Hi, our plasma physics group needs a small research satellite that flies as a companion. It goes up bolted to a larger satellite, is let go, and measures the waves that the larger one stirs up. We'd build one a year at most. It has to measure electric fields in all three directions, with the probes of each direction at least 1.3 m apart, wave magnetic fields up to 60 kHz, the steady magnetic field, electron density, slow ions and fast particles. Its long axis should settle roughly along the Earth's field without using power. It also needs its own push of at least 3 m/s along that axis.

Limits: 60 kg, and for launch it must fit a cylinder 0.9 m across and 1.4 m tall. The big satellite has a cup for a 110 mm spigot, with an M10 release bolt on the axis. Launch gives 15 g along the axis and 5 g across. The instruments run on 12 V, and the whole craft draws 7 W on average, in a 100 minute orbit with up to 30 minutes of shadow. The site allows 100 bar in anything pressurised. Radio is 137 and 400 MHz down, 149 MHz up. On the ground it hangs fully open from our sling, which takes four M5 eyes on a 200 mm square. People will lean on it: allow 50 N on any panel and 15 N on the end of anything that carries a probe. We must be able to swap an electronics box without stripping the structure.

Keep the parts that we have made under $45,000 a craft; sensors, radios and batteries are a separate budget. We have a toolroom and an electronics lab, and the usual outside firms: foundry, sheet metal, plating, composites, welding, wire erosion, spinning, printing, moulding and heat treatment.

---

**What the ride puts into the craft**

I estimate 54.6 kg, which is still to be weighed. At 15 g that is 54.6 × 147 = 8.0 kN along the axis, and 5 g gives 2.7 kN across. With the mass centre some 0.38 m above the spigot's foot, the base sees about 1000 N m. Tower, booms and electronics boxes can shake on their own, so I size them for 15 g across as well.

**A body that meets the sun from any side**

The craft turns freely about the field line, so no face can count on the sun. A cube shows a sixth of its surface when one face points at the sun; a nearly round body always shows about a quarter. I choose 26 faces, 530 mm across the flats. Sixteen of the eighteen square faces take one size of panel, 198 mm square.

Each panel carries a 16 V, 0.25 A cell string. Four sprung flaps with cells on both sides add eight strings. On average 24 × 0.25 / 4 = 1.5 A. I keep three quarters for heat, ageing and shadows, and 70% for sunlit time: 0.79 A. The craft needs 7 / 12 = 0.58 A. Without the flaps it would get 0.53 A, so they earn their hinges. Two 4.5 Ah nickel-cadmium batteries cover the shadow, which takes 0.3 Ah.

**Reaching past the launch cylinder**

Four upper booms put spheres 1635 mm apart, in two crossed pairs. Two lower booms give the third direction: their mean lies 1.49 m below that of the front and rear upper spheres.

A straight boom that just gives the 1.3 m would fold in, but the signal grows with the spacing, so I aim at 1.6 m. A straight upper boom of 800 mm, folded down from the tower past the flap hinge, would lie 59 degrees steep and put its sphere's edge 490 mm from the axis. The limit is 450. So the tube has a 38 degree knee, and its outer leg hangs plumb at 308 mm when folded. The widest stowed point is then the tip of the electron density pin, at 393 mm.

Motor-driven telescopic booms would also fit, but they need six drives and their control for one opening. The cost limit settles it: springs open everything.

**One hinge for six booms**

Every boom turns in the same milled fork, on a 5 mm stainless pin in dry plastic bushes. Only the angle of the knuckle's shank differs. A 1.8 mm spring gives 2.5 N mm a degree with 110 degrees of preload: 275 N mm open and 650 at most. Coils settling on their supports may take 50 N mm of that. Bush friction is about 40 N × 0.15 × 2.5 mm = 15 N mm; the cable loop's stiffness must be tested.

An undamped lower boom would bring about 0.46 N m × 2.6 rad = 1.2 J to its rubber stop, which is good for 0.6 J. A rotary damper of 0.8 N m s therefore sits inside the spring. An upper boom opens in 1.47 rad × 0.8 / 0.38 N m = 3 s.

A 5 mm plunger then locks the hinge. With 15 N at 0.84 m it carries 12.7 N m / 9.9 mm = 1.28 kN, or 65 MPa in shear. The 15 × 1 mm tube sees about 102 MPa at its first lacing hole. A proximity switch reports each boom open.

On the ground the spring can't lift an upper boom: the bare sphere alone, 0.17 kg at 0.78 m, asks 1.3 N m. Removable red props carry the upper booms there.

**Letting go without sticking**

One size of shape-memory pin puller, 40 N, holds all ten hinged parts. Pyrotechnic pins are stronger, but can't be fired again and again in tests. A flap is the worst case: a silicone snubber keeps it from rattling, and loads the pin with up to 60 N of side reactions. That resists with 9 N at a friction of 0.15, and 30 N at 0.5. Each boom carries a thin tongue, whose bevelled nose lies in the vee of a clevis; a spring plunger there kicks it free.

**Carrying 1000 N m past a thin plate**

If the drum under the body stood only on the 6 mm base plate, the moment would put 1,000,000 / (π × 70²) = 65 N/mm on it. Over the 43 mm to the frame's screws that means some 460 MPa, against a yield of 275. So a turned load cylinder stands inside, right beside the drum's wall, and takes the load up to the lower deck.

Twenty M6 screws on r 43 hold the spigot. The worst takes 4 × 1000 / (20 × 0.086) + 8000 / 20 = 2.7 kN, below its 8 kN preload. Dowel pairs sit in one hole and one slot, so their spacing may stray by 0.5 mm.

**Pointing, sensing and talking**

Four AlNiCo magnets in the deck posts, 10 A m² together, turn the craft along the field; soft magnetic rods damp its swing. A reaction wheel would eat into the 7 W. The price is a steady 3 µT at the magnetometer, although its mast puts it 0.83 m away; this must be calibrated out.

The spheres stand on laminate stems, with a preamplifier inside each. Two search coils, a loop, a Langmuir pin for the electron density, an ion trap and ten particle detectors complete the set. Stainless tapes serve as aerials: the short ones measure 191 mm, against a quarter wave of 187 mm at 400 MHz. The six long ones measure 0.56 to 0.65 m, and roll up for launch.

**Air for the push**

A 200 mm titanium sphere holds 3.7 litres. I fill it to 80 bar at 20 °C, about 0.35 kg of air, since warming to 50 °C brings that to 80 × 323 / 293 = 88 bar, and a tank in the sun may get warmer. At 100 bar its 4 mm wall sees 10 × 98 / 8 = 123 MPa. Welded 6061 would be near its yield beside the seam. Two jets on opposite sides of the axis push together: 0.33 kg × 600 m/s / 54.6 kg = 3.6 m/s.

**Making a single craft**

At one a year no mould or die pays. The frame is 3 mm 5052 sheet, laser-cut and folded, with its holes drilled in a jig after folding; frames milled from the solid would waste large blocks. Decks, trays and hinge parts are milled from 6061-T6, round parts turned, and most insulators cut from phenolic laminate. Boom tubes are bent soft and then aged. Springs, pins and tapes are stainless. Pullers, dampers, valves, radios, cells and connectors are bought.

**Boxes that leave without their leads**

Eight milled cases slide in through openings in the belt onto rack plugs that hang from the upper deck. Two screws from under the lower deck hold each. To swap one, I open its boom, then take off the belt panel and the slope panel or corner cover below. Under a flap, the flap's plug comes out too. A ring harness joins the rack plugs to eight junction boxes behind the corner covers. Boom cables run along the tubes and loop past the hinges; those of the upper booms go down the tower legs, those of the lower ones through their corner covers.

**Order of assembly**

Lower deck with load cylinder, magnets and posts; upper deck with tank, radios and harness; frames; batteries, then boxes; base and tower; slope panels, flaps and belt panels; upper booms; and last the corner covers with aerials and lower booms. Then each boom is folded, pinned, and its lug clamped in place.

**Check against the brief**

- Mass, 60 kg: not shown yet. The estimate of 54.6 leaves only 9%, so all parts must be weighed before release. That is 3.6 over my own budget of 51, so weight has to come off.
- Launch cylinder: met, 0.79 m across and 1.24 m tall.
- Probe spacing, 1.3 m: met, with 1.64, 1.64 and 1.49 m.
- Power: met by calculation, 0.79 A against 0.58.
- Spigot and bolt, sling eyes: met in size, with 110 mm, M10 on the axis, and four M5 eyes on a 200 mm square. The bolt's hold isn't shown: even on the flange's full radius it needs 1000 / 0.085 + 8000 = 20 kN of preload, unless the cup takes the moment. I must ask you for one or the other, and for a sling that spreads upward: a plumb line passes two pullers by 1 mm.
- 100 bar: met up to 50 °C, with a filling of 80; the tank, at 123 MPa by calculation, still needs a proof test, away from the site, as that goes over 100 bar.
- Launch loads: base joints, apart from the M10 bolt, hold by calculation; the whole craft is to be shaken.
- 15 N on a boom or the mast: the boom tubes, at 102 MPa, and the latches hold by calculation. The mast is to be tested, and so are the lower booms' roots, which stand on 4 mm corner covers.
- 50 N on a panel: the open flaps' brackets hold by calculation, but the cheeks with too little margin; the other panels are to be tested. A flap's spring holds 0.1 N m, and 50 N from below at the free edge brings 50 × 0.207 = 10 N m. So on the ground a removable red stay, held to the belt by one M3 screw, stands in front of one heel of each flap and locks it open. The heel presses on it with 10,350 / 30 = 345 N, which pulls the screw with 345 × 29 / 16 = 625 N, some 30 MPa in the sheet's thread. The stay comes off before the flap is folded. At a flap's corner one bracket may take the whole push. If it were 10 mm wide it would see 235 MPa, which is a thin margin: 275 / 235 = 1.17. At 13 mm it sees at most 235 × 10 / 13 = 181 MPa, and 275 / 181 = 1.52 meets the usual 1.5 against yield; a thicker foot wouldn't fit behind the belt panel. The 8 × 5 mm cheek beside the stay is weaker: at its first screw hole it sees 10,350 × 4 / 203 = 204 MPa, only 1.35 below yield. It must become 9 mm wide, for 159 MPa. Its two M2.5 screws take 10,350 / 14 = 740 N each, and their strength is still to be worked out.
- Push of 3 m/s: 3.6 calculated, to be tested.
- Alignment, the sensors, 60 kHz and the radio links: to be tested.
- Box swap: met, with panels or a corner cover off.
- $45,000: not shown, as it's not costed; the made parts must be priced first. Springs, one hinge, one puller and folded frames serve it.

Weak spots that stay open: opening tests need the weight taken off booms and flaps. In orbit, open flaps are held by spring preload alone, to be checked against the jets' push. The rear lower boom stands 12 degrees higher than the front one, which tilts the third direction by 2 degrees, to be corrected in the data. Two of the four tower arms are spare, under blanking plugs, and one upper corner cover has an open window, which needs a closing plate.

design.py (build123d, millimetres) builds the pieces and their assembly, and ends with product, the parts list, where each made piece names the folder of its shop programs. Part 1 of 5:

FILE: design.py
"""2: a 26-faced plasma research subsatellite with six sprung probe booms and four sprung solar flaps."""

import math
from collections import defaultdict

from build123d import *


# Loads: 15 g along the axis and 5 g across it at launch (15 g across for tower, booms and units), 50 N by hand on a flap
# and 15 N on an open boom's tip. The springs are sized for weightlessness, and lift nothing on the ground

# Fasteners: every thread is set with locking compound against the launch's shaking
PITCH = {2: 0.4, 2.5: 0.45, 3: 0.5, 4: 0.7, 5: 0.8, 6: 1, 8: 1, 10: 1.5, 16: 1}  # M8 and M16 are fine threads
CLEAR = {2: 2.4, 2.5: 2.9, 3: 3.4, 4: 4.5, 5: 5.5, 6: 6.6}
CAP_HEAD = {2: (3.8, 1.5), 3: (5.5, 2.5), 4: (7, 3), 5: (8.5, 4), 6: (10, 5)}  # ISO 4762: head, key
BUTTON_HEAD = {2.5: (4.7, 1.4, 1.5), 3: (5.7, 1.65, 2), 4: (7.6, 2.2, 2.5)}  # ISO 7380: head, height, key
SUNK_HEAD = {3: (6.72, 2), 4: (8.96, 2.5)}  # ISO 10642: head, key
NUT = {3: (5.5, 2.4), 4: (7, 3.2), 6: (10, 5.2)}  # ISO 4032: across flats, height
CLINCH_HOLE, CLINCH_SHANK, CLINCH_BODY = 5.4, 0.9, (7.9, 2)  # self-clinching nut M4
FINE_M5 = 0.5  # the pitch of the small switches, sockets and plugs
PRESS, SLIP, DOWEL_DEEP, LEAD_IN, BORE_LEAD_IN = 0.02, 0.02, 6, 0.5, 0.8  # a dowel's holes: under size, over size, deep; chamfers
DOWEL_SLOT = 4  # the length of the slot for the second dowel of a pair: their distance may stray by 0.5
BOND, DRILLED_BOND, CLAMP_PLAY = 0.3, 0.5, 0.1  # sockets and slit collars over the size of drawn tube, which strays by 0.1

# Body: heights count from its centre
HANG = 884  # the centre above the floor
APOTHEM, BELT_Z, END_Z = 265, 105, 244
EDGE = 2 * APOTHEM * math.tan(math.radians(22.5))
END_R = APOTHEM + BELT_Z - END_Z
SLOPE_L = (END_Z - BELT_Z) * math.sqrt(2)
CORNER_BEND = math.degrees(math.atan(math.sqrt(0.5)))  # from a square face to a triangle
SHEET, SHEET_R = 3, 4
BELT_WINDOW, SLOPE_WINDOW, WINDOW_R = (160, 164), (150, 156), 12  # a unit or its lid comes out through the belt
BELT_SIDE, BELT_END = (100, 100, 28), (100, 69, 20)  # flanges: half width at root and tip, depth
SLOPE_SIDE, SLOPE_FOOT, SLOPE_HEAD = (88, 57, 20), (80, 80, 24), (85, 85, 22)
COVER_T, COVER_H, COVER_SEAM, COVER_RIM, COVER_RECESS, COVER_R = 4, 168, 0.3, 16, 2, 10
COVER_SCREW, COVER_SCREW_IN = 52, 10  # from the middle of an edge, and in from it
COVER_WINDOW_IN, DETECTOR_WINDOW, COVER_CABLE = 19, (39, 106), 27
PLATE_T, PLATE_HALF, PLATE_CORNER = 6, 120, 164
PLATE_Z = END_Z + PLATE_T
PLATE_SCREW_R, LEG_SCREW_T, PLATE_SCREW_T = 113, 18, 55
EYE_AT, EYE_D, EYE_WIRE = 100, 22, 4

# Cable holes, each with a bush; a lead's plug passes all but the smallest, beside the leads that lie there already
SMALL_LEAD_HOLE, LEAD_HOLE, COVER_LEAD_HOLE, PLATE_CABLE_D, DECK_CABLE_D, CABLE_BUSH_WALL = 5, 9, 12, 14, 24, 1
TINY_PLUG_D, TINY_PLUG_L, PORT_STEP, PORT_DEEP = 6.5, 18, (13, 14), 8  # round knurled plugs, with room for the fingers
HARNESS_R, FEEDER_R, HARNESS_CLIP, HARNESS_CLIP_H, LEG_CLIP, LEG_CLIP_AT = 132, 120, (18, 2, 6), 36, (9, 1, 6), (105, 7.5)  # clips: bore, wall, width

# Decks
DECK_Z, DECK_T, DECK_FLOOR, DECK_RIB, DECK_POCKET_R = 84, 12, 4, 10, 6
DECK_HALF, DECK_MID = APOTHEM - SHEET, DECK_Z + DECK_T / 2
DECK_BAYS = ((118, 180), (188, 246))
DECK_SCREW_T, DECK_CABLE_R = 60, 150
LOWER_DECK_BORE, UPPER_DECK_BORE = 140, 202
POST_D, POST_WALL, POST_R, CUP_D, CUP_H, CUP_FLOOR = 12, 3.5, 172, 20, 14, 5
POST_L = 2 * (DECK_Z - CUP_FLOOR)
JUNCTION, JUNCTION_R, JUNCTION_SCREW, JUNCTION_EAR, JUNCTION_EAR_W, FLAP_SOCKET = (66, 26, 16), 206, 37, 2.5, 12, (254, 28)

# Base: launch puts 1000 N m and 8 kN through it. Its screws are A4-80, the M6 drawn to 8 kN and the M5 to 5.5 kN, and no joint opens
CYLINDER_D, CYLINDER_END, CYLINDER_WALL, CYLINDER_LAND, CYLINDER_TAPER = 170, 10, 3, 16, 12  # it stands right beside the drum's wall
CYLINDER_L = END_Z - DECK_Z - DECK_T
DRUM_D, DRUM_WALL, DRUM_L, DRUM_PORT = 150, 10, 81, (330, 47, 24)  # the port: azimuth, height, d
RING_SCREWS, DECK_RING_SCREWS, BASE_BORE = 24, 12, 110
STAGGER = 180 / RING_SCREWS
FLANGE_D, FLANGE_T, EAR_R, EAR_W, EAR_SOCKET, SWITCH_R = 170, 8, 122, 50, (106, 12), 88
FLANGE_HUB_D, FLANGE_HUB_T = DRUM_D - 2 * DRUM_WALL - 1, 18  # inside the drum
FLANGE_DOWEL_DEEP = FLANGE_T + 0.5  # from below: through the rim, and blind in the hub
FLANGE_Z = -PLATE_Z - DRUM_L - FLANGE_T
SPIGOT_D, SPIGOT_L, SPIGOT_RIBS, SPIGOT_GROOVE, SPIGOT_ROOT = 110, 44, 20, 10.4, 46
SPIGOT_BORE, SPIGOT_FLOOR, SPIGOT_SCREW_R, SPIGOT_DOWEL_R = 72, 14, 43, 25  # a screw at the root of each rib
JET_AT, LOOP_HOLES = 98, ((98, -98), (-70, -92))

# Solar panels
PANEL, PANEL_T, PANEL_FIELD, PANEL_RECESS, PANEL_GAP = 198, 6, 182, 1, 8
PANEL_SCREW = (94.5, 60)
PANEL_POCKET, PANEL_POCKET_DEEP, PANEL_RIB, PANEL_LEAD = 82, 2.2, 10, (0, 72, 5)  # the socket's thread: x, y, d
FILM_T, CELL_T, CELL_W, CELL_H, CELL_CORNER, CELL_GAP, CELL_STRIP, CELL_TAB = 0.5, 0.4, 38, 21.5, 2, 2.4, 15, 1.5

# Flaps
FLAP_R, FLAP_Z, FLAP_W, FLAP_UP, FLAP_FOLD, FLAP_ROOT = 277, 113, 200, 30, 105, 9
BRACKET_W, BRACKET_EYE, BRACKET_FOOT, BRACKET_SCREW_Z = 13, 6.5, 7, (72, DECK_MID)
FLAP_TERMINAL = FLAP_ROOT + 24  # where the leads meet the cells' middle strip
BRACKET_T = FLAP_W / 2 - 1.2 - BRACKET_W / 2  # its middle, along the hinge: room for the bush's flange and 0.2 of play
FLAP_DOWEL = Vector(-4.5, -8.5)  # the spring's anchor, from the axis
CHEEK_T, CHEEK_W, CHEEK_L, CHEEK_EYE, CHEEK_HEEL, CHEEK_SCREWS = 5, 8, 38, 6, 30, (18, 32)
FLAP_PAD = (103, 90)  # the buffer on the belt: along the hinge, height
STAY_W, STAY_T, STAY_Z, STAY_LIP = 8, 13, (54, 70), (12, 6)  # heights of its foot and screw; the lip: height, standing out
FLAP_WIRE, FLAP_COIL_R, FLAP_COILS, FLAP_PRELOAD, FLAP_LEGS = 1.4, 4.3, 14, 60, (10.5, 11.5)  # 1.7 N mm a degree
FLAP_CATCH_T, CATCH_W, FLAP_CATCH_SCREWS, FLAP_CATCH_GAP, FLAP_EYE_DEEP = -72, 14, (84, 94), 3, 7.5

# Hinge parts
PIN_D, PIN_PLAY, PIN_TAIL = 5, 0.03, 2.5
COIL_GAP = 0.4  # keeps a spring's coils from rubbing in vacuum
CLIP_GROOVE, CLIP_D, CLIP_T = 4, 9, 0.7  # DIN 6799
BUSH_D, BUSH_L, BUSH_FLANGE, BUSH_T = 7, 5, 11, 1
FORK_R, FORK_BASE, FORK_FLOOR, FORK_OUT, FORK_IN = 16, 34, 26, (-35, 17), (-30, 11.2)
FORK_STEP, FORK_CORNER, FORK_SCREWS, FORK_DOWELS = 16, 5.5, ((-9, -26), (7, -13)), ((-9, -13), (-9, 8))
WEDGE_LIP, WEDGE_R = 5, 5.3
PAD_T, PAD_W, PAD_H, PAD_AT = 6, 15, 8, -2.2  # takes 0.6 J in 2 mm; a damped boom brings 0.02 J in orbit, and 0.5 J if it falls open on the ground
KNUCKLE_R, KNUCKLE_W, KNUCKLE_HEX, KNUCKLE_END, KNUCKLE_FILLET = 14, 20, 11, -28.8, 3
SHANK_L, SOCKET_FROM, CROSS_PIN_AT, HEEL = 38, 16, 29, (8, 23)
LATCH_AT, LATCH_SEAT, LATCH_DEEP = (7, -7), 5.4, 4  # a straight seat: 15 N at the tip shears the pin with 65 MPa
DAMPER_D, DAMPER_L, ROTOR_D, DAMPER_SCREW_R = 23, 18, 14, 9.3  # 0.8 N m s: an upper boom opens in 3 s, a lower one in 5 s
SENSE_AT, SENSE_GAP = (4, 19.5), 0.5
BOOM_WIRE, BOOM_COIL_R, BOOM_COILS, BOOM_PRELOAD = 1.8, 14, 7, 110  # 2.5 N mm a degree: 275 N mm open, 650 N mm and 1190 MPa at most
BOOM_LEG_AT, BOOM_LEG, BOOM_TAIL_AT, SPRING_DOWEL_OUT = 110, 18, 86, 10.5
SPRING_BOSS = 1.6  # on the knuckle: it carries the spring's first coil, as the damper's case carries the others
PLUNGER_NOSE, PLUNGER_HEAD, PLUNGER_PIN, PLUNGER_STROKE, PLUNGER_KNOB = 6.5, 12, 5, 4, (12, 8)
SENSOR_D, SENSOR_L, SENSOR_SHANK = 5, 16, FORK_OUT[1] - KNUCKLE_W / 2 - SENSE_GAP

# Hold-downs: a puller's pin passes through an eye. It is dry-lubricated and pulls with 40 N: the worst link, a flap,
# holds it back with 9 N at a friction of 0.15, and with 30 N at 0.5, if the film were gone
PULLER_D, PULLER_L, PULLER_NOSE, PULLER_PIN, PULLER_STROKE, PIN_EYE, PULLER_FORCE = 16, 26, 7, 3, 10, 3.2, 40
SNUBBER_T, SNUBBER_L, SNUBBER_SQUEEZE = 3, 8, 0.5  # presses a folded flap against its pin with 10 to 20 N
SNUBBER_GAP = SNUBBER_T - SNUBBER_SQUEEZE
# A boom's tongue lies between two jaws, 1 mm clear of each, with its nose in a vee whose faces part at once; there a spring plunger kicks it off
TONGUE_T, TONGUE_NOSE, TONGUE_BEVEL, CLEVIS_SLOT, CLEVIS_TIP, CLEVIS_FLARE, VEE_R = 4, 7, 1, 6, 8, (3, 1.5), 1.5
KICKER_L, KICKER_PIN, KICKER_STROKE, KICKER_SPARE = 15, 1.5, 1.5, 0.15  # pressed to 11 N

# Booms: legs run from the hinge axis through the knees to the sphere's centre
TUBE_D, TUBE_WALL, TUBE_BEND_R = 15, 1, 45
LACING_D, UPPER_LACING, LOWER_LACING, LACING_END = 3, (45, 27), (62, 40), 30  # cross holes along each leg: first, step
UPPER_AXIS, UPPER_RISE, UPPER_LEGS, UPPER_KNEES, UPPER_FOLD = (40, 522), 32, (436, 410), (38,), 84
LOWER_AXIS, LOWER_LEGS, LOWER_KNEES = (116, 16, 56), (112, 280, 530), (47, 27)  # the axis on its slope: across, along, above
FRONT_RISE, REAR_RISE, LOWER_STOWED = -30, -42, -179.5  # in the fork
SPHERE_R, SPHERE_INSIDE, SPHERE_FLOOR, SPHERE_LAP, SPHERE_SEAT, SPHERE_SPLIT = 40, 37, 30, 4, 38, 39
SPHERE_TAG_R, PROBE_PLUG, PROBE_SOCKET = 9.5, (3.8, 14, 5), (7.8, 14)  # the plug in the stem's root: d, length, standing out
STEM_D, STEM_L, STEM_BORE, STEM_SEAT, STEM_ENDS = 10, 46, 4, 10.1, (14, 10)  # ends: in the fitting, in the sphere
SPHERE_NECK = math.sqrt(SPHERE_R**2 - (STEM_D / 2 + 1) ** 2)
FITTING_D, FITTING_L, FITTING_SOCKET, FITTING_NOSE, FITTING_NECK, FITTING_FLANGE = 22, 45, 14, 16, 29, (28, 27, 30)  # the flange: d, from, to
FITTING_AT = -SPHERE_NECK - STEM_L - FITTING_L
LUG_REACH, LUG_HALF, LUG_BACK = 20, 6, 2.5  # a lug is clamped with its boom pinned, and has this room to the fitting
TONGUE_CRANK, TONGUE_NECK, LONG_LUG_R = 14, (14, 20), 12  # the long lug's tongue lies square to its pin
CABLE_D, CABLE_UP, TIE_W, TIE_T = 3, 9.2, 2.5, 0.6
COUPLING_D, COUPLING_L, COUPLINGS = 9, 36, (185, 105)  # in the gold sphere's lead, from the outer knee
COUPLING_UP = (TUBE_D + COUPLING_D) / 2
COLLAR_T, COLLAR_R, COLLAR_TOP, COLLAR_W, COLLAR_EAR, COLLAR_SLIT, COLLAR_SCREW = 8, 11, 14.5, 26, (13, 18), 3, 13.5
PREAMP, PREAMP_AT, PREAMP_WALL, PREAMP_END, PREAMP_FLOOR, PREAMP_LID, PREAMP_FEET = (90, 36, 27), 332, 3, 6, 4, 2, (66, 16)
COIL_D, COIL_WALL, COIL_L, COIL_UP, COIL_FROM, COIL_POSTS, COIL_PLUG = 25, 1.5, 214, 43, -12, (50, 113), (3, 8)
SADDLE_D, SADDLE_TOP, SADDLE_L = 20, 4, COIL_POSTS[1] - COIL_POSTS[0] - COLLAR_T
HOLDER_AT, HOLDER_L, HOLDER_W, HOLDER_UP = 350, 24, 20, 34
LANGMUIR_D, LANGMUIR_H, LANGMUIR_PIN, LANGMUIR_PIN_L, LANGMUIR_SHANK = 30, 24, 6, 78, (8, 42)
BOOM_CATCH_SCREW, BOOM_CATCH_FOOT, BOOM_CATCH_Z, BOOM_CATCH_T, BOOM_JAW_H, BOOM_JAW_FROM = 5, 4, -100, 9, 14, 278
BOOM_CATCH_W, BOOM_EYE_Z = CLEVIS_SLOT + 2 * PULLER_NOSE, BOOM_CATCH_Z - BOOM_JAW_H / 2
STOWED_R = UPPER_AXIS[0] + UPPER_LEGS[0] * math.cos(math.radians(UPPER_RISE - UPPER_FOLD))  # the folded outer leg hangs plumb
STOWED_Z = UPPER_AXIS[1] + UPPER_LEGS[0] * math.sin(math.radians(UPPER_RISE - UPPER_FOLD)) - UPPER_LEGS[1]  # and its sphere at this height
SHORT_LUG_AT = FITTING_AT - LUG_BACK - COLLAR_T / 2

# Tower
LEG_T, LEG_FOOT_R, LEG_TOP_R, LEG_TOP_Z, LEG_W, LEG_RIM = 2, 103, 58, 402, (62, 36), 11
LEG_FOOT, LEG_TAB, LEG_TAB_SCREW = (25, 25, 16), (16, 16, 17), 11.5
LEG_HOLES, LEG_HOLE_RIM = ((30, 34), (82, 29), (129, 19)), 1.2
LEG_LEAN = math.degrees(math.atan2(LEG_FOOT_R - LEG_TOP_R, LEG_TOP_Z - PLATE_Z))
LEG_L = math.hypot(LEG_FOOT_R - LEG_TOP_R, LEG_TOP_Z - PLATE_Z)
RING_Z, RING_T, RING_CORNER, RING_BORE = 410, 8, 62, 50
HUB_Z, HUB_STEPS, HUB_BORES = RING_Z + RING_T, ((40, 446), (58, 455), (33, 492), (22, 556)), ((28, 484), (13, 556))  # radius, up to
HUB_FOOT_R, HUB_TOP_R = 34, 17.5
DISC_D, DISC_T, DISC_Z = 108, 6, HUB_STEPS[-1][1]
ARM_W, ARM_ROOT, ARM_Z, ARM_TOP, ARM_DOWEL, ARM_SCREWS = 14, 34, HUB_STEPS[1][1], 487, 37.5, (45, 53)
ARM_HOLES, ARM_EYE = ((66, 472, 18), (84, 473, 12)), (-27, 8)  # the last lies behind the clevis, in line with its spring plunger
CLEVIS_AT, CLEVIS_RISE, CLEVIS_JAW = (123.5, 478), 15, 6  # the slot lies along the tongue's way in
PIN_SEAT_D, PIN_SEAT_H = 14, 7
PROP_W, PROP_T, PROP_GRIP, PROP_FOOT, PROP_TOP, PROP_PINS, PROP_HOLES = 16, 9, 13, 409, 64, (414, 450.5), (28, 52, 76)
MAST_D, MAST_WALL, MAST_FROM, MAST_TO, MAST_HOLE, MAST_HOLE_STEP, MAST_HOLES = 18, 1, 592, 820, 4, 20, 9
SOCKET_NECK, SOCKET_D, SOCKET_Z, SOCKET_BORE, SOCKET_SCREW_R = 24, 52, (579, 616), 8, 9
MAST_HEAD, MAST_HEAD_R, MAST_HEAD_T, MAST_CAP_H, MAST_CAP_WALL, MAST_SCREW = 40, 5, 8, 26, 2, 16
FLUXGATE, FLUXGATE_R, FLUXGATE_SEAT, MAST_PINS = (22, 22, 18), 3, 1, (MAST_FROM + 12, MAST_TO - 5)  # a pocket and two cross pins set its axes
MAST_L = MAST_TO - FLUXGATE_SEAT - 0.2 - MAST_FROM
CASE_W, CASE_WALL, CASE_H, CASE_LID, CASE_ROD, CASE_ROD_L, CASE_EYE_Z = 80, 3, 138, 3, 30, 150, 68
LOOP, LOOP_D, LOOP_R, LOOP_Z, LOOP_GAP, LOOP_PLATE_T, LOOP_PLATE_SCREW = (150, 78), 10, 25, 338, 12, 3, 28
TRANSFORMER, TRANSFORMER_AT = (24, 20), (-14, -12)  # steps the loop's one turn up 500 times: 10 pT at 10 kHz give 3.5 uV
RED_CAP_D, RED_CAP_T, RED_CAP_PLUG, RED_CAP_L, KNOB_D, KNOB_NECK, KNOB_H, KNOB_T = 46, 5, 36, 4, 14, 8, 10, 4
O_RING, RING_GROOVE = (33, 1.5), (33.3, 0.6, 2.6)  # holds a cap, squeezed by 10 %, with about 30 N: bore, cord; diameter, from, to

# Aerials and outside sensors
TAPE_W, SHORT_TAPE_T, TAPE_T, TAPE_HOLES = 10, 0.5, 0.15, (5, 14)
UPPER_WHIP, LONG_WHIP, LOWER_WHIP, SHORT_WHIP = (26, 60, 89, 440), (26, 25, 95, 580), (60, 1500, 9, 305), (35, 10, 45, 148)  # root, radius, angle, tail
ROLLED_WHIP, ROLL_STEP, ROLL_FLAT, CUTTER, CUTTER_EYE = (48, 21, 9), 0.4, 1, (8, 8), (2, 5.5)  # root, radius, half turns
FOOT_L, FOOT_IN, FOOT_SCREWS, FOOT_SCREW_IN, FOOT_TOP, FOOT_OUT, TAPE_AT = 32, (1, 16), (7, 25), 9, 24, 133, 121
WHIP_PAD, WHIP_PAD_R, WHIP_PAD_T = (20, 12, 5), 83, 80
GROUND_BACK, FOOT_GROUND_Z, TAG_L = 5, 13, 7  # the screw for a feeder's screen
DETECTOR_T, DETECTOR_IN, DETECTOR_SCREWS = 3, 21.5, ((-52, 29), (52, 29), (0, 124))
COLLIMATORS = ((-38, 56), (0, 56), (38, 56), (-19, 90), (19, 90))
COLLIMATOR_D, COLLIMATOR_H, COLLIMATOR_BORE, COLLIMATOR_PLUG, COLLIMATOR_TAIL, DIODE = 23, 12, 10, 16, 8, (12, 6)
TRAP_D, TRAP_H, TRAP_R, TRAP_Z, TRAP_SCREWS, TRAP_FOOT_W = 44, 52, 232, 197, (70, 96), 18
TRAP_BORE, TRAP_DEEP, GRID_DEEP, GRID_T, GRID_HOLE, GRID_STEP, COLLECTOR, COLLECTOR_STEM = 33, 28, 8, 0.5, 4, 4.6, (30, 2), (10, 8)
INSULATOR, INSULATOR_FLANGE, WELL_DEEP, WELL_LEAD, TAG_T = (16, 8), (20, 2), 16, 11.5, 0.5  # an electrode's seat, over the room for its lead

# Equipment inside
UNIT, UNIT_R, UNIT_WALL, UNIT_SILL, UNIT_FLOOR, UNIT_CORNER, UNIT_LID = (150, 150, 46), 196, 5, 8, 4, 12, 3
UNIT_SCREW, UNIT_BOSS, UNIT_BOSS_D, UNIT_BOSS_H, UNIT_FOOT = 69, (48, 33), 10, 8, (42, 32)
UNIT_SOCKETS, UNIT_SOCKET_Y, UNIT_BOARD_Y = {"bus": -16, "field": 16}, 57, -11  # the board leaves the sockets' backs free
PLUG_PLATE, PLUG_PLATE_BACK, PLUG_PLATE_RIM, PLUG_PLATE_LEG = (56, 6), 15, 13, 10  # hangs behind a unit, which slides onto its two plugs
RACK_NOSE, RACK_SHANK, RACK_SHELL = (12, 8), 11.5, (14, 18)
UNIT_WAY, BATTERY_WAY = ((10, 0, 0), (0, 0, 5), (90, 0, 0)), ((0, 0, 12), (160, 0, 0), (0, 14, 0), (220, 0, 0))  # out through the belt
UNIT_BOARD, SMALL_BOARD, SMALL_BOARD_SCREW, PROBE_BOARD_D, PROBE_BOARD_HOLE, PROBE_LOOP, BOARD_T = (130, 104), (54, 26), 22, 75.6, 6, 20, 1.6
PROBE_BOARD_RIM = 4  # bare laminate, where the board lies on its sphere's ledge
CONNECTORS = {  # pin 1 of each on its board
    "Power": {"bus": (-58, 46), "batteries": (28, 46), "arming plug and separation switches": (12, 46), "solar strings": (46, 46), "choke": (-12, 46)},
    "Release": {"bus": (-44, 46), "hinge switches": (28, 46), "loads": (-8, -46)},
    "Data": {"bus": (-58, 46), "hinges": (-13, 46), "signals": (7, 46), "housekeeping": (35, 46), "radios": (-50, -46)},
    "Receiver": {"bus": (-44, 46), "sensors": (14, 46)},
    "Axial": {"bus": (-44, 46), "sensors": (14, 46)},
    "Plasma": {"bus": (-54, 46), "electrodes": (-20, -46), "detectors": (16, 46)},
    "Coil": {"boom cable": (-23, 8.5), "coil": (20, 8.5)},
    "Probe": {"boom cable": (-5.4, -22), "sphere": (-26, 4)},
}
CELL_D, CELL_L, BATTERY, BATTERY_WALL, BATTERY_FLOOR, BATTERY_Y, BATTERY_LID = 33, 61, (182, 76, 71), 4, 6, 56, 3  # IEC KR 33/62 cells
BATTERY_SCREW, BATTERY_FOOT, BATTERY_LEAD = (86, 33), (87, 16), 1.5 * CELL_D
MAGNET_D, MAGNET_L = 4.76, 152.4  # 3/16 x 6 inch, one in each deck post: 10 A m2 in all, and a steady 3 uT at the fluxgate
TANK_R, TANK_WALL, TANK_Z, TANK_HOLE, TANK_BOSS, TANK_BOSS_H = 100, 4, 115, 20, 30, 8  # 3.7 l of air at 100 bar, 123 MPa in the wall
REGULATOR_L, REGULATOR_BLOCK, REGULATOR_PORTS = 50, (34, 16, 40), {"Pressure sensor": (1, 14), "Tube union": (-1, 14), "Relief valve": (-1, 38)}  # side, height
AIR_LINE, TEE_H, TEE_ARM, JET_GLAND, FILL_GLAND = 3, 9, 14, 102, -126  # each line is clamped where it passes the lower deck, and rings above 450 Hz
CRADLE_D, CRADLE_T, CRADLE_Z, CRADLE_ROD_R, CRADLE_ROD_L = 236, 8, 60, 109, 150
CRADLE_BORE = 2 * math.sqrt(TANK_R**2 - CRADLE_Z**2)
RADIO, RADIO_R, RADIO_EAR = (66, 104, 32), 163, 59
RADIO_PORT, DIVIDER, DIVIDER_AT, DIVIDER_SCREW = 20, (26, 78, 12), -13, 44
ROD_D, ROD_L, ROD_BLOCK, ROD_BLOCK_T, ROD_UP = 4, 150, (24, 10, 10), 50, 5
CHOKE_AT, CHOKE_D, CHOKE_H = (-100, -172), 50, 54

UP, DOWN = (Align.CENTER, Align.CENTER, Align.MIN), (Align.CENTER, Align.CENTER, Align.MAX)
QUARTERS, DIAGONALS, EIGHTHS, BOTH = range(0, 360, 90), range(45, 360, 90), range(0, 360, 45), (-1, 1)


def polar(radius, angle):
    return Vector(radius * math.cos(math.radians(angle)), radius * math.sin(math.radians(angle)))


def spot(x, y, z, out=(0, 0, 1)):
    """A place on a face, with z pointing out of it."""
    return Plane((x, y, z), z_dir=out).location


def circle_of(radius, count, z, out=(0, 0, 1), first=0):
    return [spot(*tuple(polar(radius, first + k * 360 / count))[:2], z, out) for k in range(count)]


def four(x, y, z, out=(0, 0, 1)):
    return [spot(i * x, j * y, z, out) for i in BOTH for j in BOTH]


def around(places, angles=QUARTERS):
    return [Rot(0, 0, a) * p for a in angles for p in places]


def raised(places, by):
    return [p * Pos(0, 0, by) for p in places]


def drill(places, d, depth):
    with Locations(*places):
        Cylinder(d / 2, depth, align=DOWN, mode=Mode.SUBTRACT)


def tap(places, m, depth):
    """A blind thread, with the core hole two pitches deeper."""
    drill(places, m, depth)
    drill(places, round(m - PITCH[m], 2), depth + 2 * PITCH[m])


def fitted_bore(places, d, depth):
    """A reamed bore with a lead-in at its mouth."""
    drill(places, d, depth)
    with Locations(*places):
        Cone(d / 2, d / 2 + BORE_LEAD_IN, BORE_LEAD_IN, align=DOWN, mode=Mode.SUBTRACT)


def press_hole(places, depth=DOWEL_DEEP):
    """The hole that grips a 3 mm dowel."""
    drill(places, 3 - PRESS, depth)


def slip_hole(places, depth=DOWEL_DEEP + 1):
    """The hole that goes over it."""
    drill(places, 3 + SLIP, depth)


def slot_plane(pair):
    """At the second dowel of a pair, with x pointing at the first."""
    first, second = pair
    return Plane(second.position, x_dir=first.position - second.position, z_dir=second.z_axis.direction)


def slip_pair(pair, depth=DOWEL_DEEP + 1):
    """What goes over two dowels: a hole that locates, and a slot of the same width that clocks."""
    slip_hole(pair[:1], depth)
    with BuildSketch(slot_plane(pair)) as slot:
        SlotOverall(DOWEL_SLOT, 3 + SLIP)
    extrude(slot.sketch, -depth, mode=Mode.SUBTRACT)


def sink(places, m, depth):
    """A clearance hole with the 90 degree seat of ISO 10642."""
    drill(places, CLEAR[m], depth)
    with Locations(*places):
        Cone(m / 2, SUNK_HEAD[m][0] / 2, (SUNK_HEAD[m][0] - m) / 2, align=DOWN, mode=Mode.SUBTRACT)


def outline(points, plane=Plane.XY):
    """A closed sketch; a corner with a third number is rounded to that radius."""
    corners = [tuple(p)[:2] for p in points]
    if sum(a[0] * b[1] - a[1] * b[0] for a, b in zip(corners, corners[1:] + corners[:1])) < 0:
        corners.reverse()
    with BuildSketch(plane) as sketch:
        Polygon(*corners, align=None)
        for p in points:
            if isinstance(p, tuple) and len(p) == 3:
                fillet(sketch.vertices().sort_by_distance(p[:2])[0], p[2])
    return sketch.sketch


def inside_corners(sketch):
    face = sketch.face()
    return [v for v in sketch.vertices() if sum(face.is_inside(Vector(v) + polar(0.1, a)) for a in range(5, 360, 10)) > 19]


def octagon(half, corner, radius):
    """Corners of a square of that half width, cut off at that distance along its diagonals."""
    cut = corner * math.sqrt(2) - half
    return [(*tuple(Vector(half, s * cut).rotate(Axis.Z, a))[:2], radius) for a in QUARTERS for s in BOTH]


def side_view(y):
    """The XZ plane at y; it extrudes toward -y."""
    return Plane.XZ.offset(-y)


def edge_at(x, y, heading):
    """A sheet's sharp edge, with y pointing off the sheet."""
    return Pos(x, y, 0) * Rot(0, 0, heading - 90)


def setback(angle, t, r):
    return (r + t if angle > 0 else r) * math.tan(math.radians(abs(angle) / 2))


def fold(edge, angle, sizes, t=SHEET, r=SHEET_R):
    """A bend and its flange on a sheet that lies under z = 0; a positive angle folds down."""
    root, tip, depth = sizes
    back = setback(angle, t, r)
    hinge = Axis((0, -back, -r - t if angle > 0 else r), (-1 if angle > 0 else 1, 0, 0)).located(edge)
    revolve(outline([(-root, -t), (root, -t), (root, 0), (-root, 0)], Plane(edge * side_view(-back).location)), hinge, abs(angle))
    extrude(outline([(-root, back), (root, back), (tip, depth), (-tip, depth)], Plane(edge * Rot(-angle, 0, 0))), -t)


def turn(profile):
    """A body of revolution about z, from (radius, z) corners."""
    revolve(outline(profile, Plane.XZ), Axis.Z)


def sleeve(outer, inner, length, edge=LEAD_IN):
    """The profile of a ring with its outer edges broken."""
    return [(inner, 0), (outer - edge, 0), (outer, edge), (outer, length - edge), (outer - edge, length), (inner, length)]


def stud(m, length):
    """The profile of a threaded stud that hangs from z = 0, tip first, with its relief."""
    p = PITCH[m]
    return [(m / 2 - 0.7 * p, -length), (m / 2, 0.7 * p - length), (m / 2, -2), (m / 2 - 0.7 * p, -2), (m / 2 - 0.7 * p, 0)]


# The faces of the body at azimuth 0, and the corner at 45: x along the tangent, y toward the tower, z outward
BELT = Plane((APOTHEM, 0, 0), x_dir=(0, 1, 0), z_dir=(1, 0, 0)).location
SLOPE = Plane(((APOTHEM + END_R) / 2, 0, (BELT_Z + END_Z) / 2), x_dir=(0, 1, 0), z_dir=(1, 0, 1)).location
CORNER = Rot(0, 0, 45) * Plane((APOTHEM, 0, BELT_Z), x_dir=(0, 1, 0), z_dir=(math.sqrt(2), 0, 1)).location
FLIP = Rot(180, 0, 0)  # from the upper half to the lower
OUT, BELOW = (1, 0, 0), (0, 0, -1)
ACROSS = Plane((0, 0, 0), x_dir=(0, 1, 0), z_dir=OUT).location  # round a boom's leg or a tape, with y up


def on_rim(along, inset, side=1):
    """A place on a slope frame's side flange, under a corner cover."""
    return edge_at(side * EDGE / 2, 0, 90 - side * 90) * Rot(-CORNER_BEND, 0, 0) * Pos(-side * along, inset, 0)


def seen(frame, corners):
    """Corners in that frame's XZ plane, as the side view has them."""
    return [(*tuple((frame * Pos(x, 0, z)).position)[::2], *radius) for x, z, *radius in corners]


def within(frame, places):
    return [frame.inverse() * p for p in places]


# Hole patterns that two pieces share
DECK_SCREWS = [spot(APOTHEM, s * DECK_SCREW_T, DECK_MID, OUT) for s in BOTH]
BOOM_CATCH_SCREWS = [spot(APOTHEM, s * BOOM_CATCH_SCREW, DECK_MID, OUT) for s in BOTH]
LEG_SCREWS = [spot(PLATE_SCREW_R, s * LEG_SCREW_T, END_Z) for s in BOTH]
PLATE_SCREWS = [spot(PLATE_SCREW_R, s * PLATE_SCREW_T, END_Z) for s in BOTH]
PANEL_SCREWS = four(*PANEL_SCREW, 0)
BRACKET_SCREWS = {s: [spot(APOTHEM, s * BRACKET_T, z, OUT) for z in BRACKET_SCREW_Z] for s in BOTH}
STAY_SCREW = spot(APOTHEM, (FLAP_W + STAY_W) / 2, STAY_Z[1], OUT)
RIM_SCREWS = {s: [on_rim(k * COVER_SCREW, COVER_SCREW_IN, s) for k in BOTH] for s in BOTH}
SILL_SCREWS = [Pos(s * COVER_SCREW, COVER_SCREW_IN, 0) for s in BOTH]
COVER_SCREWS = SILL_SCREWS + within(CORNER, [SLOPE * p for p in RIM_SCREWS[1]] + [Rot(0, 0, 90) * SLOPE * p for p in RIM_SCREWS[-1]])
FOOT_HOLES = [on_rim(along, FOOT_SCREW_IN) * FLIP for along in FOOT_SCREWS]  # on the slope; screwed from behind the cover
COVER_CABLE_AT = CORNER.inverse() * SLOPE * on_rim(FOOT_L / 2, COVER_CABLE)
TRAP_HOLES = [spot(0, y, 0, BELOW) for y in TRAP_SCREWS]
LOWER_FORK = Plane(LOWER_AXIS, x_dir=(0, 1, 0), z_dir=BELOW).location  # on the slope
UPPER_FORK = Pos(UPPER_AXIS[0], 0, UPPER_AXIS[1])
CYLINDER_BOLT_R, DRUM_BOLT_R = (CYLINDER_D - CYLINDER_END) / 2, (DRUM_D - DRUM_WALL) / 2
UNIT_AT = Plane((UNIT_R, 0, UNIT[1] / 2 - DECK_Z), x_dir=(0, 1, 0), z_dir=OUT).location
UNIT_FEET = [spot(s * UNIT_FOOT[0], -UNIT[1] / 2, UNIT_FOOT[1], (0, -1, 0)) for s in BOTH]
PLUG_PLATE_AT, PLUG_PLATE_TOP = UNIT_AT * Pos(0, 0, -PLUG_PLATE_BACK), 2 * DECK_Z - UNIT[1] / 2
PLUG_PLATE_SCREWS = [spot(s * (PLUG_PLATE[0] - PLUG_PLATE_LEG) / 2, PLUG_PLATE_TOP, PLUG_PLATE[1] / 2, (0, 1, 0)) for s in BOTH]
PLUG_PLATE_HOLES = around([Pos(0, 0, -DECK_Z) * PLUG_PLATE_AT * p for p in PLUG_PLATE_SCREWS], EIGHTHS)  # on the upper deck
HARNESS_CLIPS = around([Rot(0, 0, 22.5) * Pos(HARNESS_R, 0, -DECK_T) * FLIP], EIGHTHS)  # under its ribs
FEEDER_CLIPS = around([Rot(0, 0, -22.5) * Pos(FEEDER_R, 0, 0)], EIGHTHS[:6])
GLANDS = [Pos(x, 0, 0) for x in (JET_GLAND, -JET_GLAND, FILL_GLAND)]
BATTERY_FEET = [spot(i * BATTERY_FOOT[0], j * BATTERY_FOOT[1], 0, BELOW) for i in BOTH for j in BOTH]
BATTERIES = around([Pos(0, -BATTERY_Y, 0)], (0, 180))
POSTS = circle_of(POST_R, 4, 0, first=22.5)
JUNCTION_AT = {1: Pos(JUNCTION_R, 0, DECK_Z + DECK_T), -1: Pos(JUNCTION_R, 0, -DECK_Z - DECK_FLOOR) * FLIP * Rot(0, 0, -90)}  # on the upper deck, and under the lower
JUNCTION_SCREWS = [Pos(s * JUNCTION_SCREW, 0, JUNCTION_EAR) for s in BOTH]
JUNCTION_PORTS = [Pos((k - 2) * PORT_STEP[0], s * PORT_STEP[1] / 2, JUNCTION[2]) for k in range(5) for s in BOTH]  # the last is coaxial
RADIO_AT = {"VHF transmitter": 0, "UHF transmitter": 90, "Command receiver": 180}
RADIO_SCREWS = [Pos(0, s * RADIO_EAR, 0) for s in BOTH]
DIVIDERS, DIVIDER_WAYS = {radio: "UHF divider" if radio.startswith("UHF") else "VHF divider" for radio in RADIO_AT}, {"UHF divider": 5, "VHF divider": 3}
DIVIDER_PORTS = {divider: [Pos(0, (k - ways / 2) * PORT_STEP[0], DIVIDER[2]) for k in range(ways + 1)] for divider, ways in DIVIDER_WAYS.items()}
DIVIDER_SCREWS, ON_RADIO, RADIO_PORT_AT = [Pos(0, s * DIVIDER_SCREW, 0) for s in BOTH], Pos(DIVIDER_AT, 0, RADIO[2]), Pos(RADIO_PORT, 0, RADIO[2])
ROD_AT = Pos(0, DECK_Z - UNIT[1] / 2, UNIT_LID) * Rot(0, 0, 90)  # on a unit's lid, in the magnets' middle plane, where their field doesn't saturate it
ROD_BLOCK_SCREW = Pos(-ROD_BLOCK[0] / 2, 0, 0)
ROD_SCREWS = [ROD_AT * Pos(0, s * ROD_BLOCK_T, 0) * ROD_BLOCK_SCREW for s in BOTH]
WHIP_PAD_AT = Pos(WHIP_PAD_R, WHIP_PAD_T, 0)
TAPE_SCREWS = [Pos(x, 0, 0) for x in TAPE_HOLES]
CASE_RODS = [Pos(s * CASE_ROD, s * CASE_ROD, 0) for s in BOTH]
SMALL_BOARD_SCREWS = [Pos(s * SMALL_BOARD_SCREW, 0, 0) for s in BOTH]
TOWER_BOARD_AT, TOWER_CABLE_R, FEED_AT = Pos(-8, 22, 0), 88, Vector(sum(TAPE_HOLES) / 2, 13)
GROUND_AT = {s: Pos(-GROUND_BACK, s * FEED_AT.Y, 0) for s in BOTH}  # on either side of a whip's pad
JETS, FILLER = [Pos(s * JET_AT, -s * JET_AT, 0) for s in BOTH], Pos(-JET_AT, -JET_AT, 0)  # on the base plate
BASE_PADS = around([Pos(WHIP_PAD_R, -WHIP_PAD_T, 0)])
DECK_CABLES = circle_of(DECK_CABLE_R, 4, 0, first=45)
TOP_CABLES = circle_of(TOWER_CABLE_R, 4, 0, first=45) + [Pos(CASE_ROD / 2, -CASE_ROD / 2, 0)]
BASE_CABLES, BASE_FEEDS = [Pos(x, -y, 0) for x, y in LOOP_HOLES], [pad * Pos(FEED_AT) for pad in BASE_PADS]
LEG_AT = Plane((LEG_FOOT_R, 0, PLATE_Z), x_dir=(0, 1, 0), z_dir=tuple(polar(1, LEG_LEAN).rotate(Axis.X, 90))).location
TAB_SCREWS = [spot(LEG_TOP_R, s * LEG_TAB_SCREW, RING_Z + RING_T / 2, OUT) for s in BOTH]
PROP_SPOTS = [spot(LEG_TOP_R, 0, z, OUT) for z in PROP_PINS]
ARM_HOLES_AT = [spot(x, 0, ARM_Z, BELOW) for x in ARM_SCREWS]
ARM_DOWEL_AT = Pos(ARM_DOWEL, 0, ARM_Z)
CLEVIS = Pos(CLEVIS_AT[0], 0, CLEVIS_AT[1]) * Rot(0, -CLEVIS_RISE, 0)  # on a tower arm: the middle of the slot, with z along the pin
BOOM_CLEVIS = Plane((STOWED_R - LUG_REACH, 0, BOOM_EYE_Z), x_dir=OUT, z_dir=(0, -1, 0)).location  # on a boom catch, likewise
CLEVIS_TOP, CLEVIS_UNDER = CLEVIS_SLOT / 2 + CLEVIS_JAW, -CLEVIS_SLOT / 2 - PULLER_NOSE
KICKER = spot(-TONGUE_NOSE - KICKER_SPARE, 0, 0, OUT)  # in a clevis: the spring plunger's face
ARM_KICKER, CATCH_KICKER = CLEVIS * KICKER, Pos(0, 0, (BOOM_JAW_H - BOOM_CATCH_T) / 2) * BOOM_CLEVIS * KICKER
FOLDED_FLAP = Pos(FLAP_R, 0, FLAP_Z) * Rot(0, -FLAP_UP - FLAP_FOLD, 0) * Pos(FLAP_ROOT + PANEL, 0, 0)  # its free edge, with z toward the body
EAR_SOCKETS = four(*EAR_SOCKET, 0, BELOW)


def cylinder_dowels(z, out=(0, 0, 1)):
    return circle_of(CYLINDER_BOLT_R, 2, z, out, STAGGER)


def drum_dowels(z, out=(0, 0, 1)):
    return circle_of(DRUM_BOLT_R, 2, z, out)


def spigot_dowels(z):
    return circle_of(SPIGOT_DOWEL_R, 2, z)


def spigot_screws(z):
    return circle_of(SPIGOT_SCREW_R, SPIGOT_RIBS, z, first=180 / SPIGOT_RIBS)


def clevis_slot():
    """The corners between two jaws, from tip to tip: a flared mouth, the slot and its vee."""
    half, apex, (deep, wide) = CLEVIS_SLOT / 2, TONGUE_BEVEL - TONGUE_T / 2 - TONGUE_NOSE, CLEVIS_FLARE
    jaw = [(CLEVIS_TIP, -half - wide), (CLEVIS_TIP - deep, -half), (apex + half, -half, VEE_R)]
    return [*jaw, (apex, 0, VEE_R), *[(x, -z, *radius) for x, z, *radius in reversed(jaw)]]


def tongue(root):
    """A tongue's corners about its eye, from that root to the bevelled nose."""
    side = [(root, -TONGUE_T / 2), (TONGUE_BEVEL - TONGUE_NOSE, -TONGUE_T / 2), (-TONGUE_NOSE, TONGUE_BEVEL - TONGUE_T / 2)]
    return side + [(x, -z) for x, z in reversed(side)]


# Frame


def make_belt_frame():
    with BuildPart() as frame:
        with BuildSketch():
            Rectangle(EDGE - 2 * setback(45, SHEET, SHEET_R), 2 * (BELT_Z - setback(CORNER_BEND, SHEET, SHEET_R)))
            RectangleRounded(*BELT_WINDOW, WINDOW_R, mode=Mode.SUBTRACT)
        extrude(amount=-SHEET)
        for s in BOTH:
            fold(edge_at(s * EDGE / 2, 0, 90 - s * 90), 45, BELT_SIDE)
            fold(edge_at(0, s * BELT_Z, s * 90), CORNER_BEND, BELT_END)
            beside = Rot(0, 0, s * 45)
            drill(within(BELT, [beside * BELT * Pos(-s * PANEL_SCREW[0], k * PANEL_SCREW[1], 0) for k in BOTH]), 3, SHEET)
            for screw, d in zip(BRACKET_SCREWS[-s], (3, CLEAR[3])):  # the upper one goes on into the deck
                drill(within(BELT, [beside * screw]), d, SHEET)
        for half in (Pos(), FLIP):
            drill(within(BELT, [half * p for p in DECK_SCREWS]), CLEAR[4], SHEET)
            drill(within(BELT, [half * Rot(0, 0, -45) * CORNER * p for p in SILL_SCREWS]), 3, SHEET)
        drill(within(BELT, [Rot(0, 0, -45) * STAY_SCREW]), 3, SHEET)
        drill(PANEL_SCREWS, 3, SHEET)
    return frame.part


def make_slope_frame():
    with BuildPart() as frame:
        with BuildSketch():
            Rectangle(EDGE - 2 * setback(CORNER_BEND, SHEET, SHEET_R), SLOPE_L - 2 * setback(45, SHEET, SHEET_R))
            RectangleRounded(*SLOPE_WINDOW, WINDOW_R, mode=Mode.SUBTRACT)
        extrude(amount=-SHEET)
        fold(edge_at(0, -SLOPE_L / 2, -90), 45, SLOPE_FOOT)
        fold(edge_at(0, SLOPE_L / 2, 90), 45, SLOPE_HEAD)
        for s in BOTH:
            fold(edge_at(s * EDGE / 2, 0, 90 - s * 90), CORNER_BEND, SLOPE_SIDE)
        drill(PANEL_SCREWS + RIM_SCREWS[1] + RIM_SCREWS[-1], 3, SHEET)
        drill(within(SLOPE, DECK_SCREWS), CLEAR[4], SHEET)
        drill(within(SLOPE, BOOM_CATCH_SCREWS), CLEAR[3], SHEET)
        drill(within(SLOPE, LEG_SCREWS + PLATE_SCREWS), CLINCH_HOLE, SHEET)
    return frame.part


def triangle(inset, radius, low=None, high=None):
    """Corners of a triangular face less a border, from height low, cut off at height high."""
    half = lambda y: EDGE / 2 - (y + 2 * inset) * math.tan(math.radians(30))
    low = inset if low is None else low
    tip = [(0, EDGE / 2 * math.sqrt(3) - 2 * inset, radius)] if high is None else [(half(high), high, radius), (-half(high), high, radius)]
    return [(-half(low), low, radius), (half(low), low, radius), *tip]

def cover_blank():
    """What all eight corner covers share: the rim, its recess, and the holes for frame and foot."""
    extrude(outline(triangle(COVER_SEAM, 1, high=COVER_H)), COVER_T)
    extrude(outline(triangle(COVER_RIM, COVER_R), Plane.XY.offset(COVER_T)), -COVER_RECESS, mode=Mode.SUBTRACT)
    sink(raised(COVER_SCREWS, COVER_T), 3, COVER_T)
    sink(within(CORNER, [SLOPE * p for p in FOOT_HOLES]), 4, COVER_T)


def make_corner_cover():
    with BuildPart() as cover:
        cover_blank()
        drill(raised([COVER_CABLE_AT], COVER_T), COVER_LEAD_HOLE, COVER_T)
    return cover.part


def make_trap_cover():
    with BuildPart() as cover:
        add(make_corner_cover())
        drill(TRAP_HOLES, CLEAR[4], COVER_T)
    return cover.part


def make_open_cover():
    with BuildPart() as cover:
        cover_blank()
        extrude(outline(triangle(COVER_WINDOW_IN, COVER_R - 3)), COVER_T, mode=Mode.SUBTRACT)
    return cover.part


def make_detector_cover():
    with BuildPart() as cover:
        cover_blank()
        extrude(outline(triangle(COVER_WINDOW_IN, COVER_R - 3, *DETECTOR_WINDOW)), COVER_T, mode=Mode.SUBTRACT)
        drill([spot(x, y, COVER_T) for x, y in DETECTOR_SCREWS], CLEAR[3], COVER_T)
    return cover.part


def deck_blank(bore):
    """An octagon, flat on top at z = 0, with ribbed pockets below and threads in its rim."""
    extrude(outline(octagon(DECK_HALF, DECK_HALF, SHEET_R + 2)), -DECK_T)
    half = lambda r: r * math.tan(math.radians(22.5)) - DECK_RIB / 2 / math.cos(math.radians(22.5))
    for near, far in DECK_BAYS:
        bay = [(r, s * half(r), DECK_POCKET_R) for r, s in ((near, -1), (far, -1), (far, 1), (near, 1))]
        for a in EIGHTHS:
            extrude(outline(bay, Plane(Pos(0, 0, -DECK_FLOOR) * Rot(0, 0, a))), DECK_FLOOR - DECK_T, mode=Mode.SUBTRACT)
    drill([Pos()], bore, DECK_T)
    drill(DECK_CABLES, DECK_CABLE_D, DECK_T)
    drill(POSTS, 4, DECK_T)
    tap(around(deck_rim(DECK_SCREWS), EIGHTHS), 4, 11)


def deck_rim(screws):
    return [Pos(-SHEET, 0, -DECK_Z - DECK_T) * p for p in screws]


DECK_DOWELS = cylinder_dowels(-DECK_T, BELOW)


def make_lower_deck():
    with BuildPart() as deck:
        deck_blank(LOWER_DECK_BORE)
        tap(around(deck_rim(BOOM_CATCH_SCREWS)), 3, 10.5)
        sink(circle_of(CYLINDER_BOLT_R, DECK_RING_SCREWS, 0), 4, DECK_T)
        drill(GLANDS, 8, DECK_T)
        drill([Pos(0, 0, DECK_Z) * p * FLIP for p in around([UNIT_AT * f for f in UNIT_FEET], EIGHTHS)], CLEAR[4], DECK_T)
        drill([b * f * FLIP for b in BATTERIES for f in BATTERY_FEET], CLEAR[4], DECK_T)
        slip_pair(DECK_DOWELS)
        drill(around([Pos(0, 0, DECK_Z) * JUNCTION_AT[-1] * p for p in JUNCTION_SCREWS], DIAGONALS), 3, DECK_T)
    return deck.part


def make_upper_deck():
    with BuildPart() as deck:
        deck_blank(UPPER_DECK_BORE)
        drill(circle_of(CRADLE_ROD_R, 4, 0), 6, DECK_T)
        drill(around([Pos(RADIO_R, 0, 0) * p for p in RADIO_SCREWS], RADIO_AT.values()), 3, DECK_T)
        drill([Pos(*CHOKE_AT)], 3, DECK_T)
        drill(around([Pos(JUNCTION_R, 0, 0) * p for p in JUNCTION_SCREWS], DIAGONALS), 3, DECK_T)
        drill(around([Pos(*FLAP_SOCKET)]), 5, DECK_T)
        sink(PLUG_PLATE_HOLES, 3, DECK_T)
        drill(HARNESS_CLIPS + FEEDER_CLIPS, 4, DECK_T)
        tap(around(deck_rim([screws[1] for screws in BRACKET_SCREWS.values()])), 3, 7.5)
    return deck.part


def end_plate_blank():
    """Top and base plate: the outer face lies at z = 0."""
    extrude(outline(octagon(PLATE_HALF, PLATE_CORNER, 3)), -PLATE_T)
    drill(around([Pos(0, 0, -END_Z) * p for p in LEG_SCREWS + PLATE_SCREWS]), CLEAR[4], PLATE_T)


def make_top_plate():
    with BuildPart() as plate:
        end_plate_blank()
        drill(four(EYE_AT, EYE_AT, 0), 5, PLATE_T)
        drill(around([Pos(r, FLAP_CATCH_T, 0) for r in FLAP_CATCH_SCREWS]), 3, PLATE_T)
        drill([WHIP_PAD_AT * p for p in (*TAPE_SCREWS, GROUND_AT[-1])] + [TOWER_BOARD_AT * p for p in SMALL_BOARD_SCREWS], 3, PLATE_T)
        drill([*CASE_RODS, Pos(*TRANSFORMER_AT)], 4, PLATE_T)
        drill(TOP_CABLES, PLATE_CABLE_D, PLATE_T)
    return plate.part


BASE_DOWELS = drum_dowels(0)[::-1], [FLIP * p for p in cylinder_dowels(0, BELOW)]  # the two round holes lie on opposite sides


def make_base_plate():
    with BuildPart() as plate:
        end_plate_blank()
        drill(circle_of(CYLINDER_BOLT_R, RING_SCREWS, 0) + circle_of(DRUM_BOLT_R, RING_SCREWS, 0, first=STAGGER), CLEAR[5], PLATE_T)
        drill([Pos()], BASE_BORE, PLATE_T)
        drill([pad * p for pad in BASE_PADS for p in (*TAPE_SCREWS, GROUND_AT[1])], 3, PLATE_T)
        drill([*JETS, FILLER], 8, PLATE_T)
        drill(BASE_CABLES, PLATE_CABLE_D, PLATE_T)
        drill(BASE_FEEDS, LEAD_HOLE, PLATE_T)
        for pair in BASE_DOWELS:
            slip_pair(pair)
    return plate.part


def make_load_cylinder():
    outer, waist = CYLINDER_D / 2, CYLINDER_D / 2 - CYLINDER_END + CYLINDER_WALL
    profile = sleeve(outer, outer - CYLINDER_END, CYLINDER_L)
    profile[3:3] = [(outer, CYLINDER_LAND), (waist, CYLINDER_LAND + CYLINDER_TAPER), (waist, CYLINDER_L - CYLINDER_LAND - CYLINDER_TAPER), (outer, CYLINDER_L - CYLINDER_LAND)]
    with BuildPart() as cylinder:
        turn(profile)
        tap(circle_of(CYLINDER_BOLT_R, DECK_RING_SCREWS, CYLINDER_L), 4, 12)
        tap(circle_of(CYLINDER_BOLT_R, RING_SCREWS, 0, BELOW), 5, 12)
        press_hole(cylinder_dowels(CYLINDER_L) + cylinder_dowels(0, BELOW))
    return cylinder.part


def make_base_drum():
    with BuildPart() as drum:
        turn(sleeve(DRUM_D / 2, DRUM_D / 2 - DRUM_WALL, DRUM_L))
        tap(circle_of(DRUM_BOLT_R, RING_SCREWS, DRUM_L, first=STAGGER) + circle_of(DRUM_BOLT_R, RING_SCREWS, 0, BELOW, STAGGER), 5, 14)
        press_hole(drum_dowels(DRUM_L) + drum_dowels(0, BELOW))
        drill([Rot(0, 0, DRUM_PORT[0]) * spot(DRUM_D / 2, 0, DRUM_PORT[1], OUT)], DRUM_PORT[2], 2 * DRUM_WALL)
    return drum.part


FLANGE_DOWELS = drum_dowels(0, BELOW), [p * FLIP for p in spigot_dowels(0)]


def make_drum_flange():
    with BuildPart() as flange:
        with BuildSketch():
            Circle(FLANGE_D / 2)
            RectangleRounded(2 * EAR_R, EAR_W, 8)
            SlotCenterToCenter(2 * SWITCH_R, 20, rotation=90)
        extrude(amount=FLANGE_T)
        Cylinder(FLANGE_HUB_D / 2, FLANGE_HUB_T, align=UP)
        drill(circle_of(DRUM_BOLT_R, RING_SCREWS, FLANGE_T, first=STAGGER), CLEAR[5], FLANGE_T)
        drill(spigot_screws(FLANGE_HUB_T), CLEAR[6], FLANGE_HUB_T)
        drill(EAR_SOCKETS, 16, FLANGE_T)
        drill(circle_of(SWITCH_R, 2, FLANGE_T, first=90), 8, FLANGE_T)
        for pair in FLANGE_DOWELS:
            slip_pair(pair, FLANGE_DOWEL_DEEP)
    return flange.part


def make_ribbed_spigot():
    with BuildPart() as spigot:
        with BuildSketch():
            Circle(SPIGOT_D / 2)
            with PolarLocations(SPIGOT_ROOT + SPIGOT_GROOVE, SPIGOT_RIBS):
                SlotOverall(2 * SPIGOT_GROOVE, SPIGOT_GROOVE, mode=Mode.SUBTRACT)
        extrude(amount=-SPIGOT_L)
        drill([spot(0, 0, -SPIGOT_L, BELOW)], SPIGOT_BORE, SPIGOT_L - SPIGOT_FLOOR)
        tap(spigot_screws(0), 6, 14)
        press_hole(spigot_dowels(0))
        drill([Pos()], 10, SPIGOT_FLOOR)  # M10: the mother craft's bolt draws the spigot into a cup, which takes the side load
    return spigot.part


# Solar panels and flaps


def make_panel_tray():
    with BuildPart() as tray:
        Box(PANEL, PANEL, PANEL_T, align=UP)
        with BuildSketch(Plane.XY.offset(PANEL_T)):
            RectangleRounded(PANEL_FIELD, PANEL_FIELD, 3)
        extrude(amount=-PANEL_RECESS, mode=Mode.SUBTRACT)
        with BuildSketch():
            with GridLocations(PANEL_POCKET + PANEL_RIB, PANEL_POCKET + PANEL_RIB, 2, 2):
                RectangleRounded(PANEL_POCKET, PANEL_POCKET, 8)
        extrude(amount=PANEL_POCKET_DEEP, mode=Mode.SUBTRACT)
        sink(raised(PANEL_SCREWS, PANEL_T), 3, PANEL_T)
        drill([Pos(*PANEL_LEAD[:2], PANEL_T)], PANEL_LEAD[2], PANEL_T)
    return tray.part


def make_flap_tray():
    with BuildPart() as tray:
        Box(PANEL, FLAP_W, PANEL_T)
        for s in BOTH:
            with BuildSketch(Plane.XY.offset(s * PANEL_T / 2)):
                RectangleRounded(PANEL_FIELD, PANEL_FIELD, 3)
            extrude(amount=-s * PANEL_RECESS, mode=Mode.SUBTRACT)
            tap([spot(x - FLAP_ROOT - PANEL / 2, s * FLAP_W / 2, 0, (0, s, 0)) for x in CHEEK_SCREWS], 2.5, 7)
        fitted_bore([spot(PANEL / 2, FLAP_CATCH_T, 0, OUT)], PIN_EYE, FLAP_EYE_DEEP)
    return tray.part


def make_cell_insulator():
    with BuildPart() as film:
        with BuildSketch():
            RectangleRounded(PANEL_FIELD - 1, PANEL_FIELD - 1, 3)
        extrude(amount=FILM_T)
        drill([Pos(*PANEL_LEAD[:2], FILM_T)], PANEL_LEAD[2], FILM_T)
    return film.part


def make_cell_string():
    """Four columns of eight cells and a narrow middle strip, tabbed together."""
    columns = [s * (CELL_STRIP / 2 + CELL_GAP + CELL_W / 2 + k * (CELL_W + CELL_GAP)) for s in BOTH for k in range(2)]
    rows = [s * (CELL_GAP / 2 + (k + 0.5) * CELL_H) for s in BOTH for k in range(4)]
    x, y, c = CELL_W / 2, CELL_H / 2, CELL_CORNER
    with BuildPart() as string:
        with BuildSketch():
            with Locations(*[(u, v) for u in columns for v in rows]):
                Polygon((x, c / 2 - y), (x, y - c / 2), (x - 3 * c, y), (3 * c - x, y), (-x, y - c / 2), (-x, c / 2 - y), (3 * c - x, -y), (x - 3 * c, -y), align=None)
            with Locations((0, -CELL_H / 4)):
                Rectangle(CELL_STRIP, 7.5 * CELL_H + CELL_GAP)
            with Locations((0, rows[3]), (0, rows[6])):
                Rectangle(2 * columns[-1], CELL_TAB)
        extrude(amount=CELL_T)
    return string.part


def make_flap_bracket():
    """Drawn in the body's own frame, about the middle of its width."""
    foot, neck = APOTHEM + BRACKET_FOOT, PANEL / 2 + 1
    with BuildPart() as bracket:
        with BuildSketch(side_view(BRACKET_W / 2)):
            add(outline([(APOTHEM, BRACKET_SCREW_Z[0] - 5), (foot, BRACKET_SCREW_Z[0] - 5), (foot, neck, 2), (FLAP_R - 1, neck), (FLAP_R + BRACKET_EYE - 1, FLAP_Z - 3), (FLAP_R - 3, FLAP_Z - 1), (APOTHEM, BELT_Z - 2)]))
            with Locations((FLAP_R, FLAP_Z)):
                Circle(BRACKET_EYE)
        extrude(amount=BRACKET_W)
        fitted_bore([spot(FLAP_R, BRACKET_W / 2, FLAP_Z, (0, 1, 0))], BUSH_D, BRACKET_W)
        drill([spot(FLAP_R + FLAP_DOWEL.X, BRACKET_W / 2, FLAP_Z + FLAP_DOWEL.Y, (0, 1, 0))], 3 - PRESS, BRACKET_W)
        sink([spot(foot, 0, z, OUT) for z in BRACKET_SCREW_Z], 3, BRACKET_FOOT)
    return bracket.part


FLAP_DOWEL_ANGLE = math.degrees(math.atan2(FLAP_DOWEL.Y, FLAP_DOWEL.X))
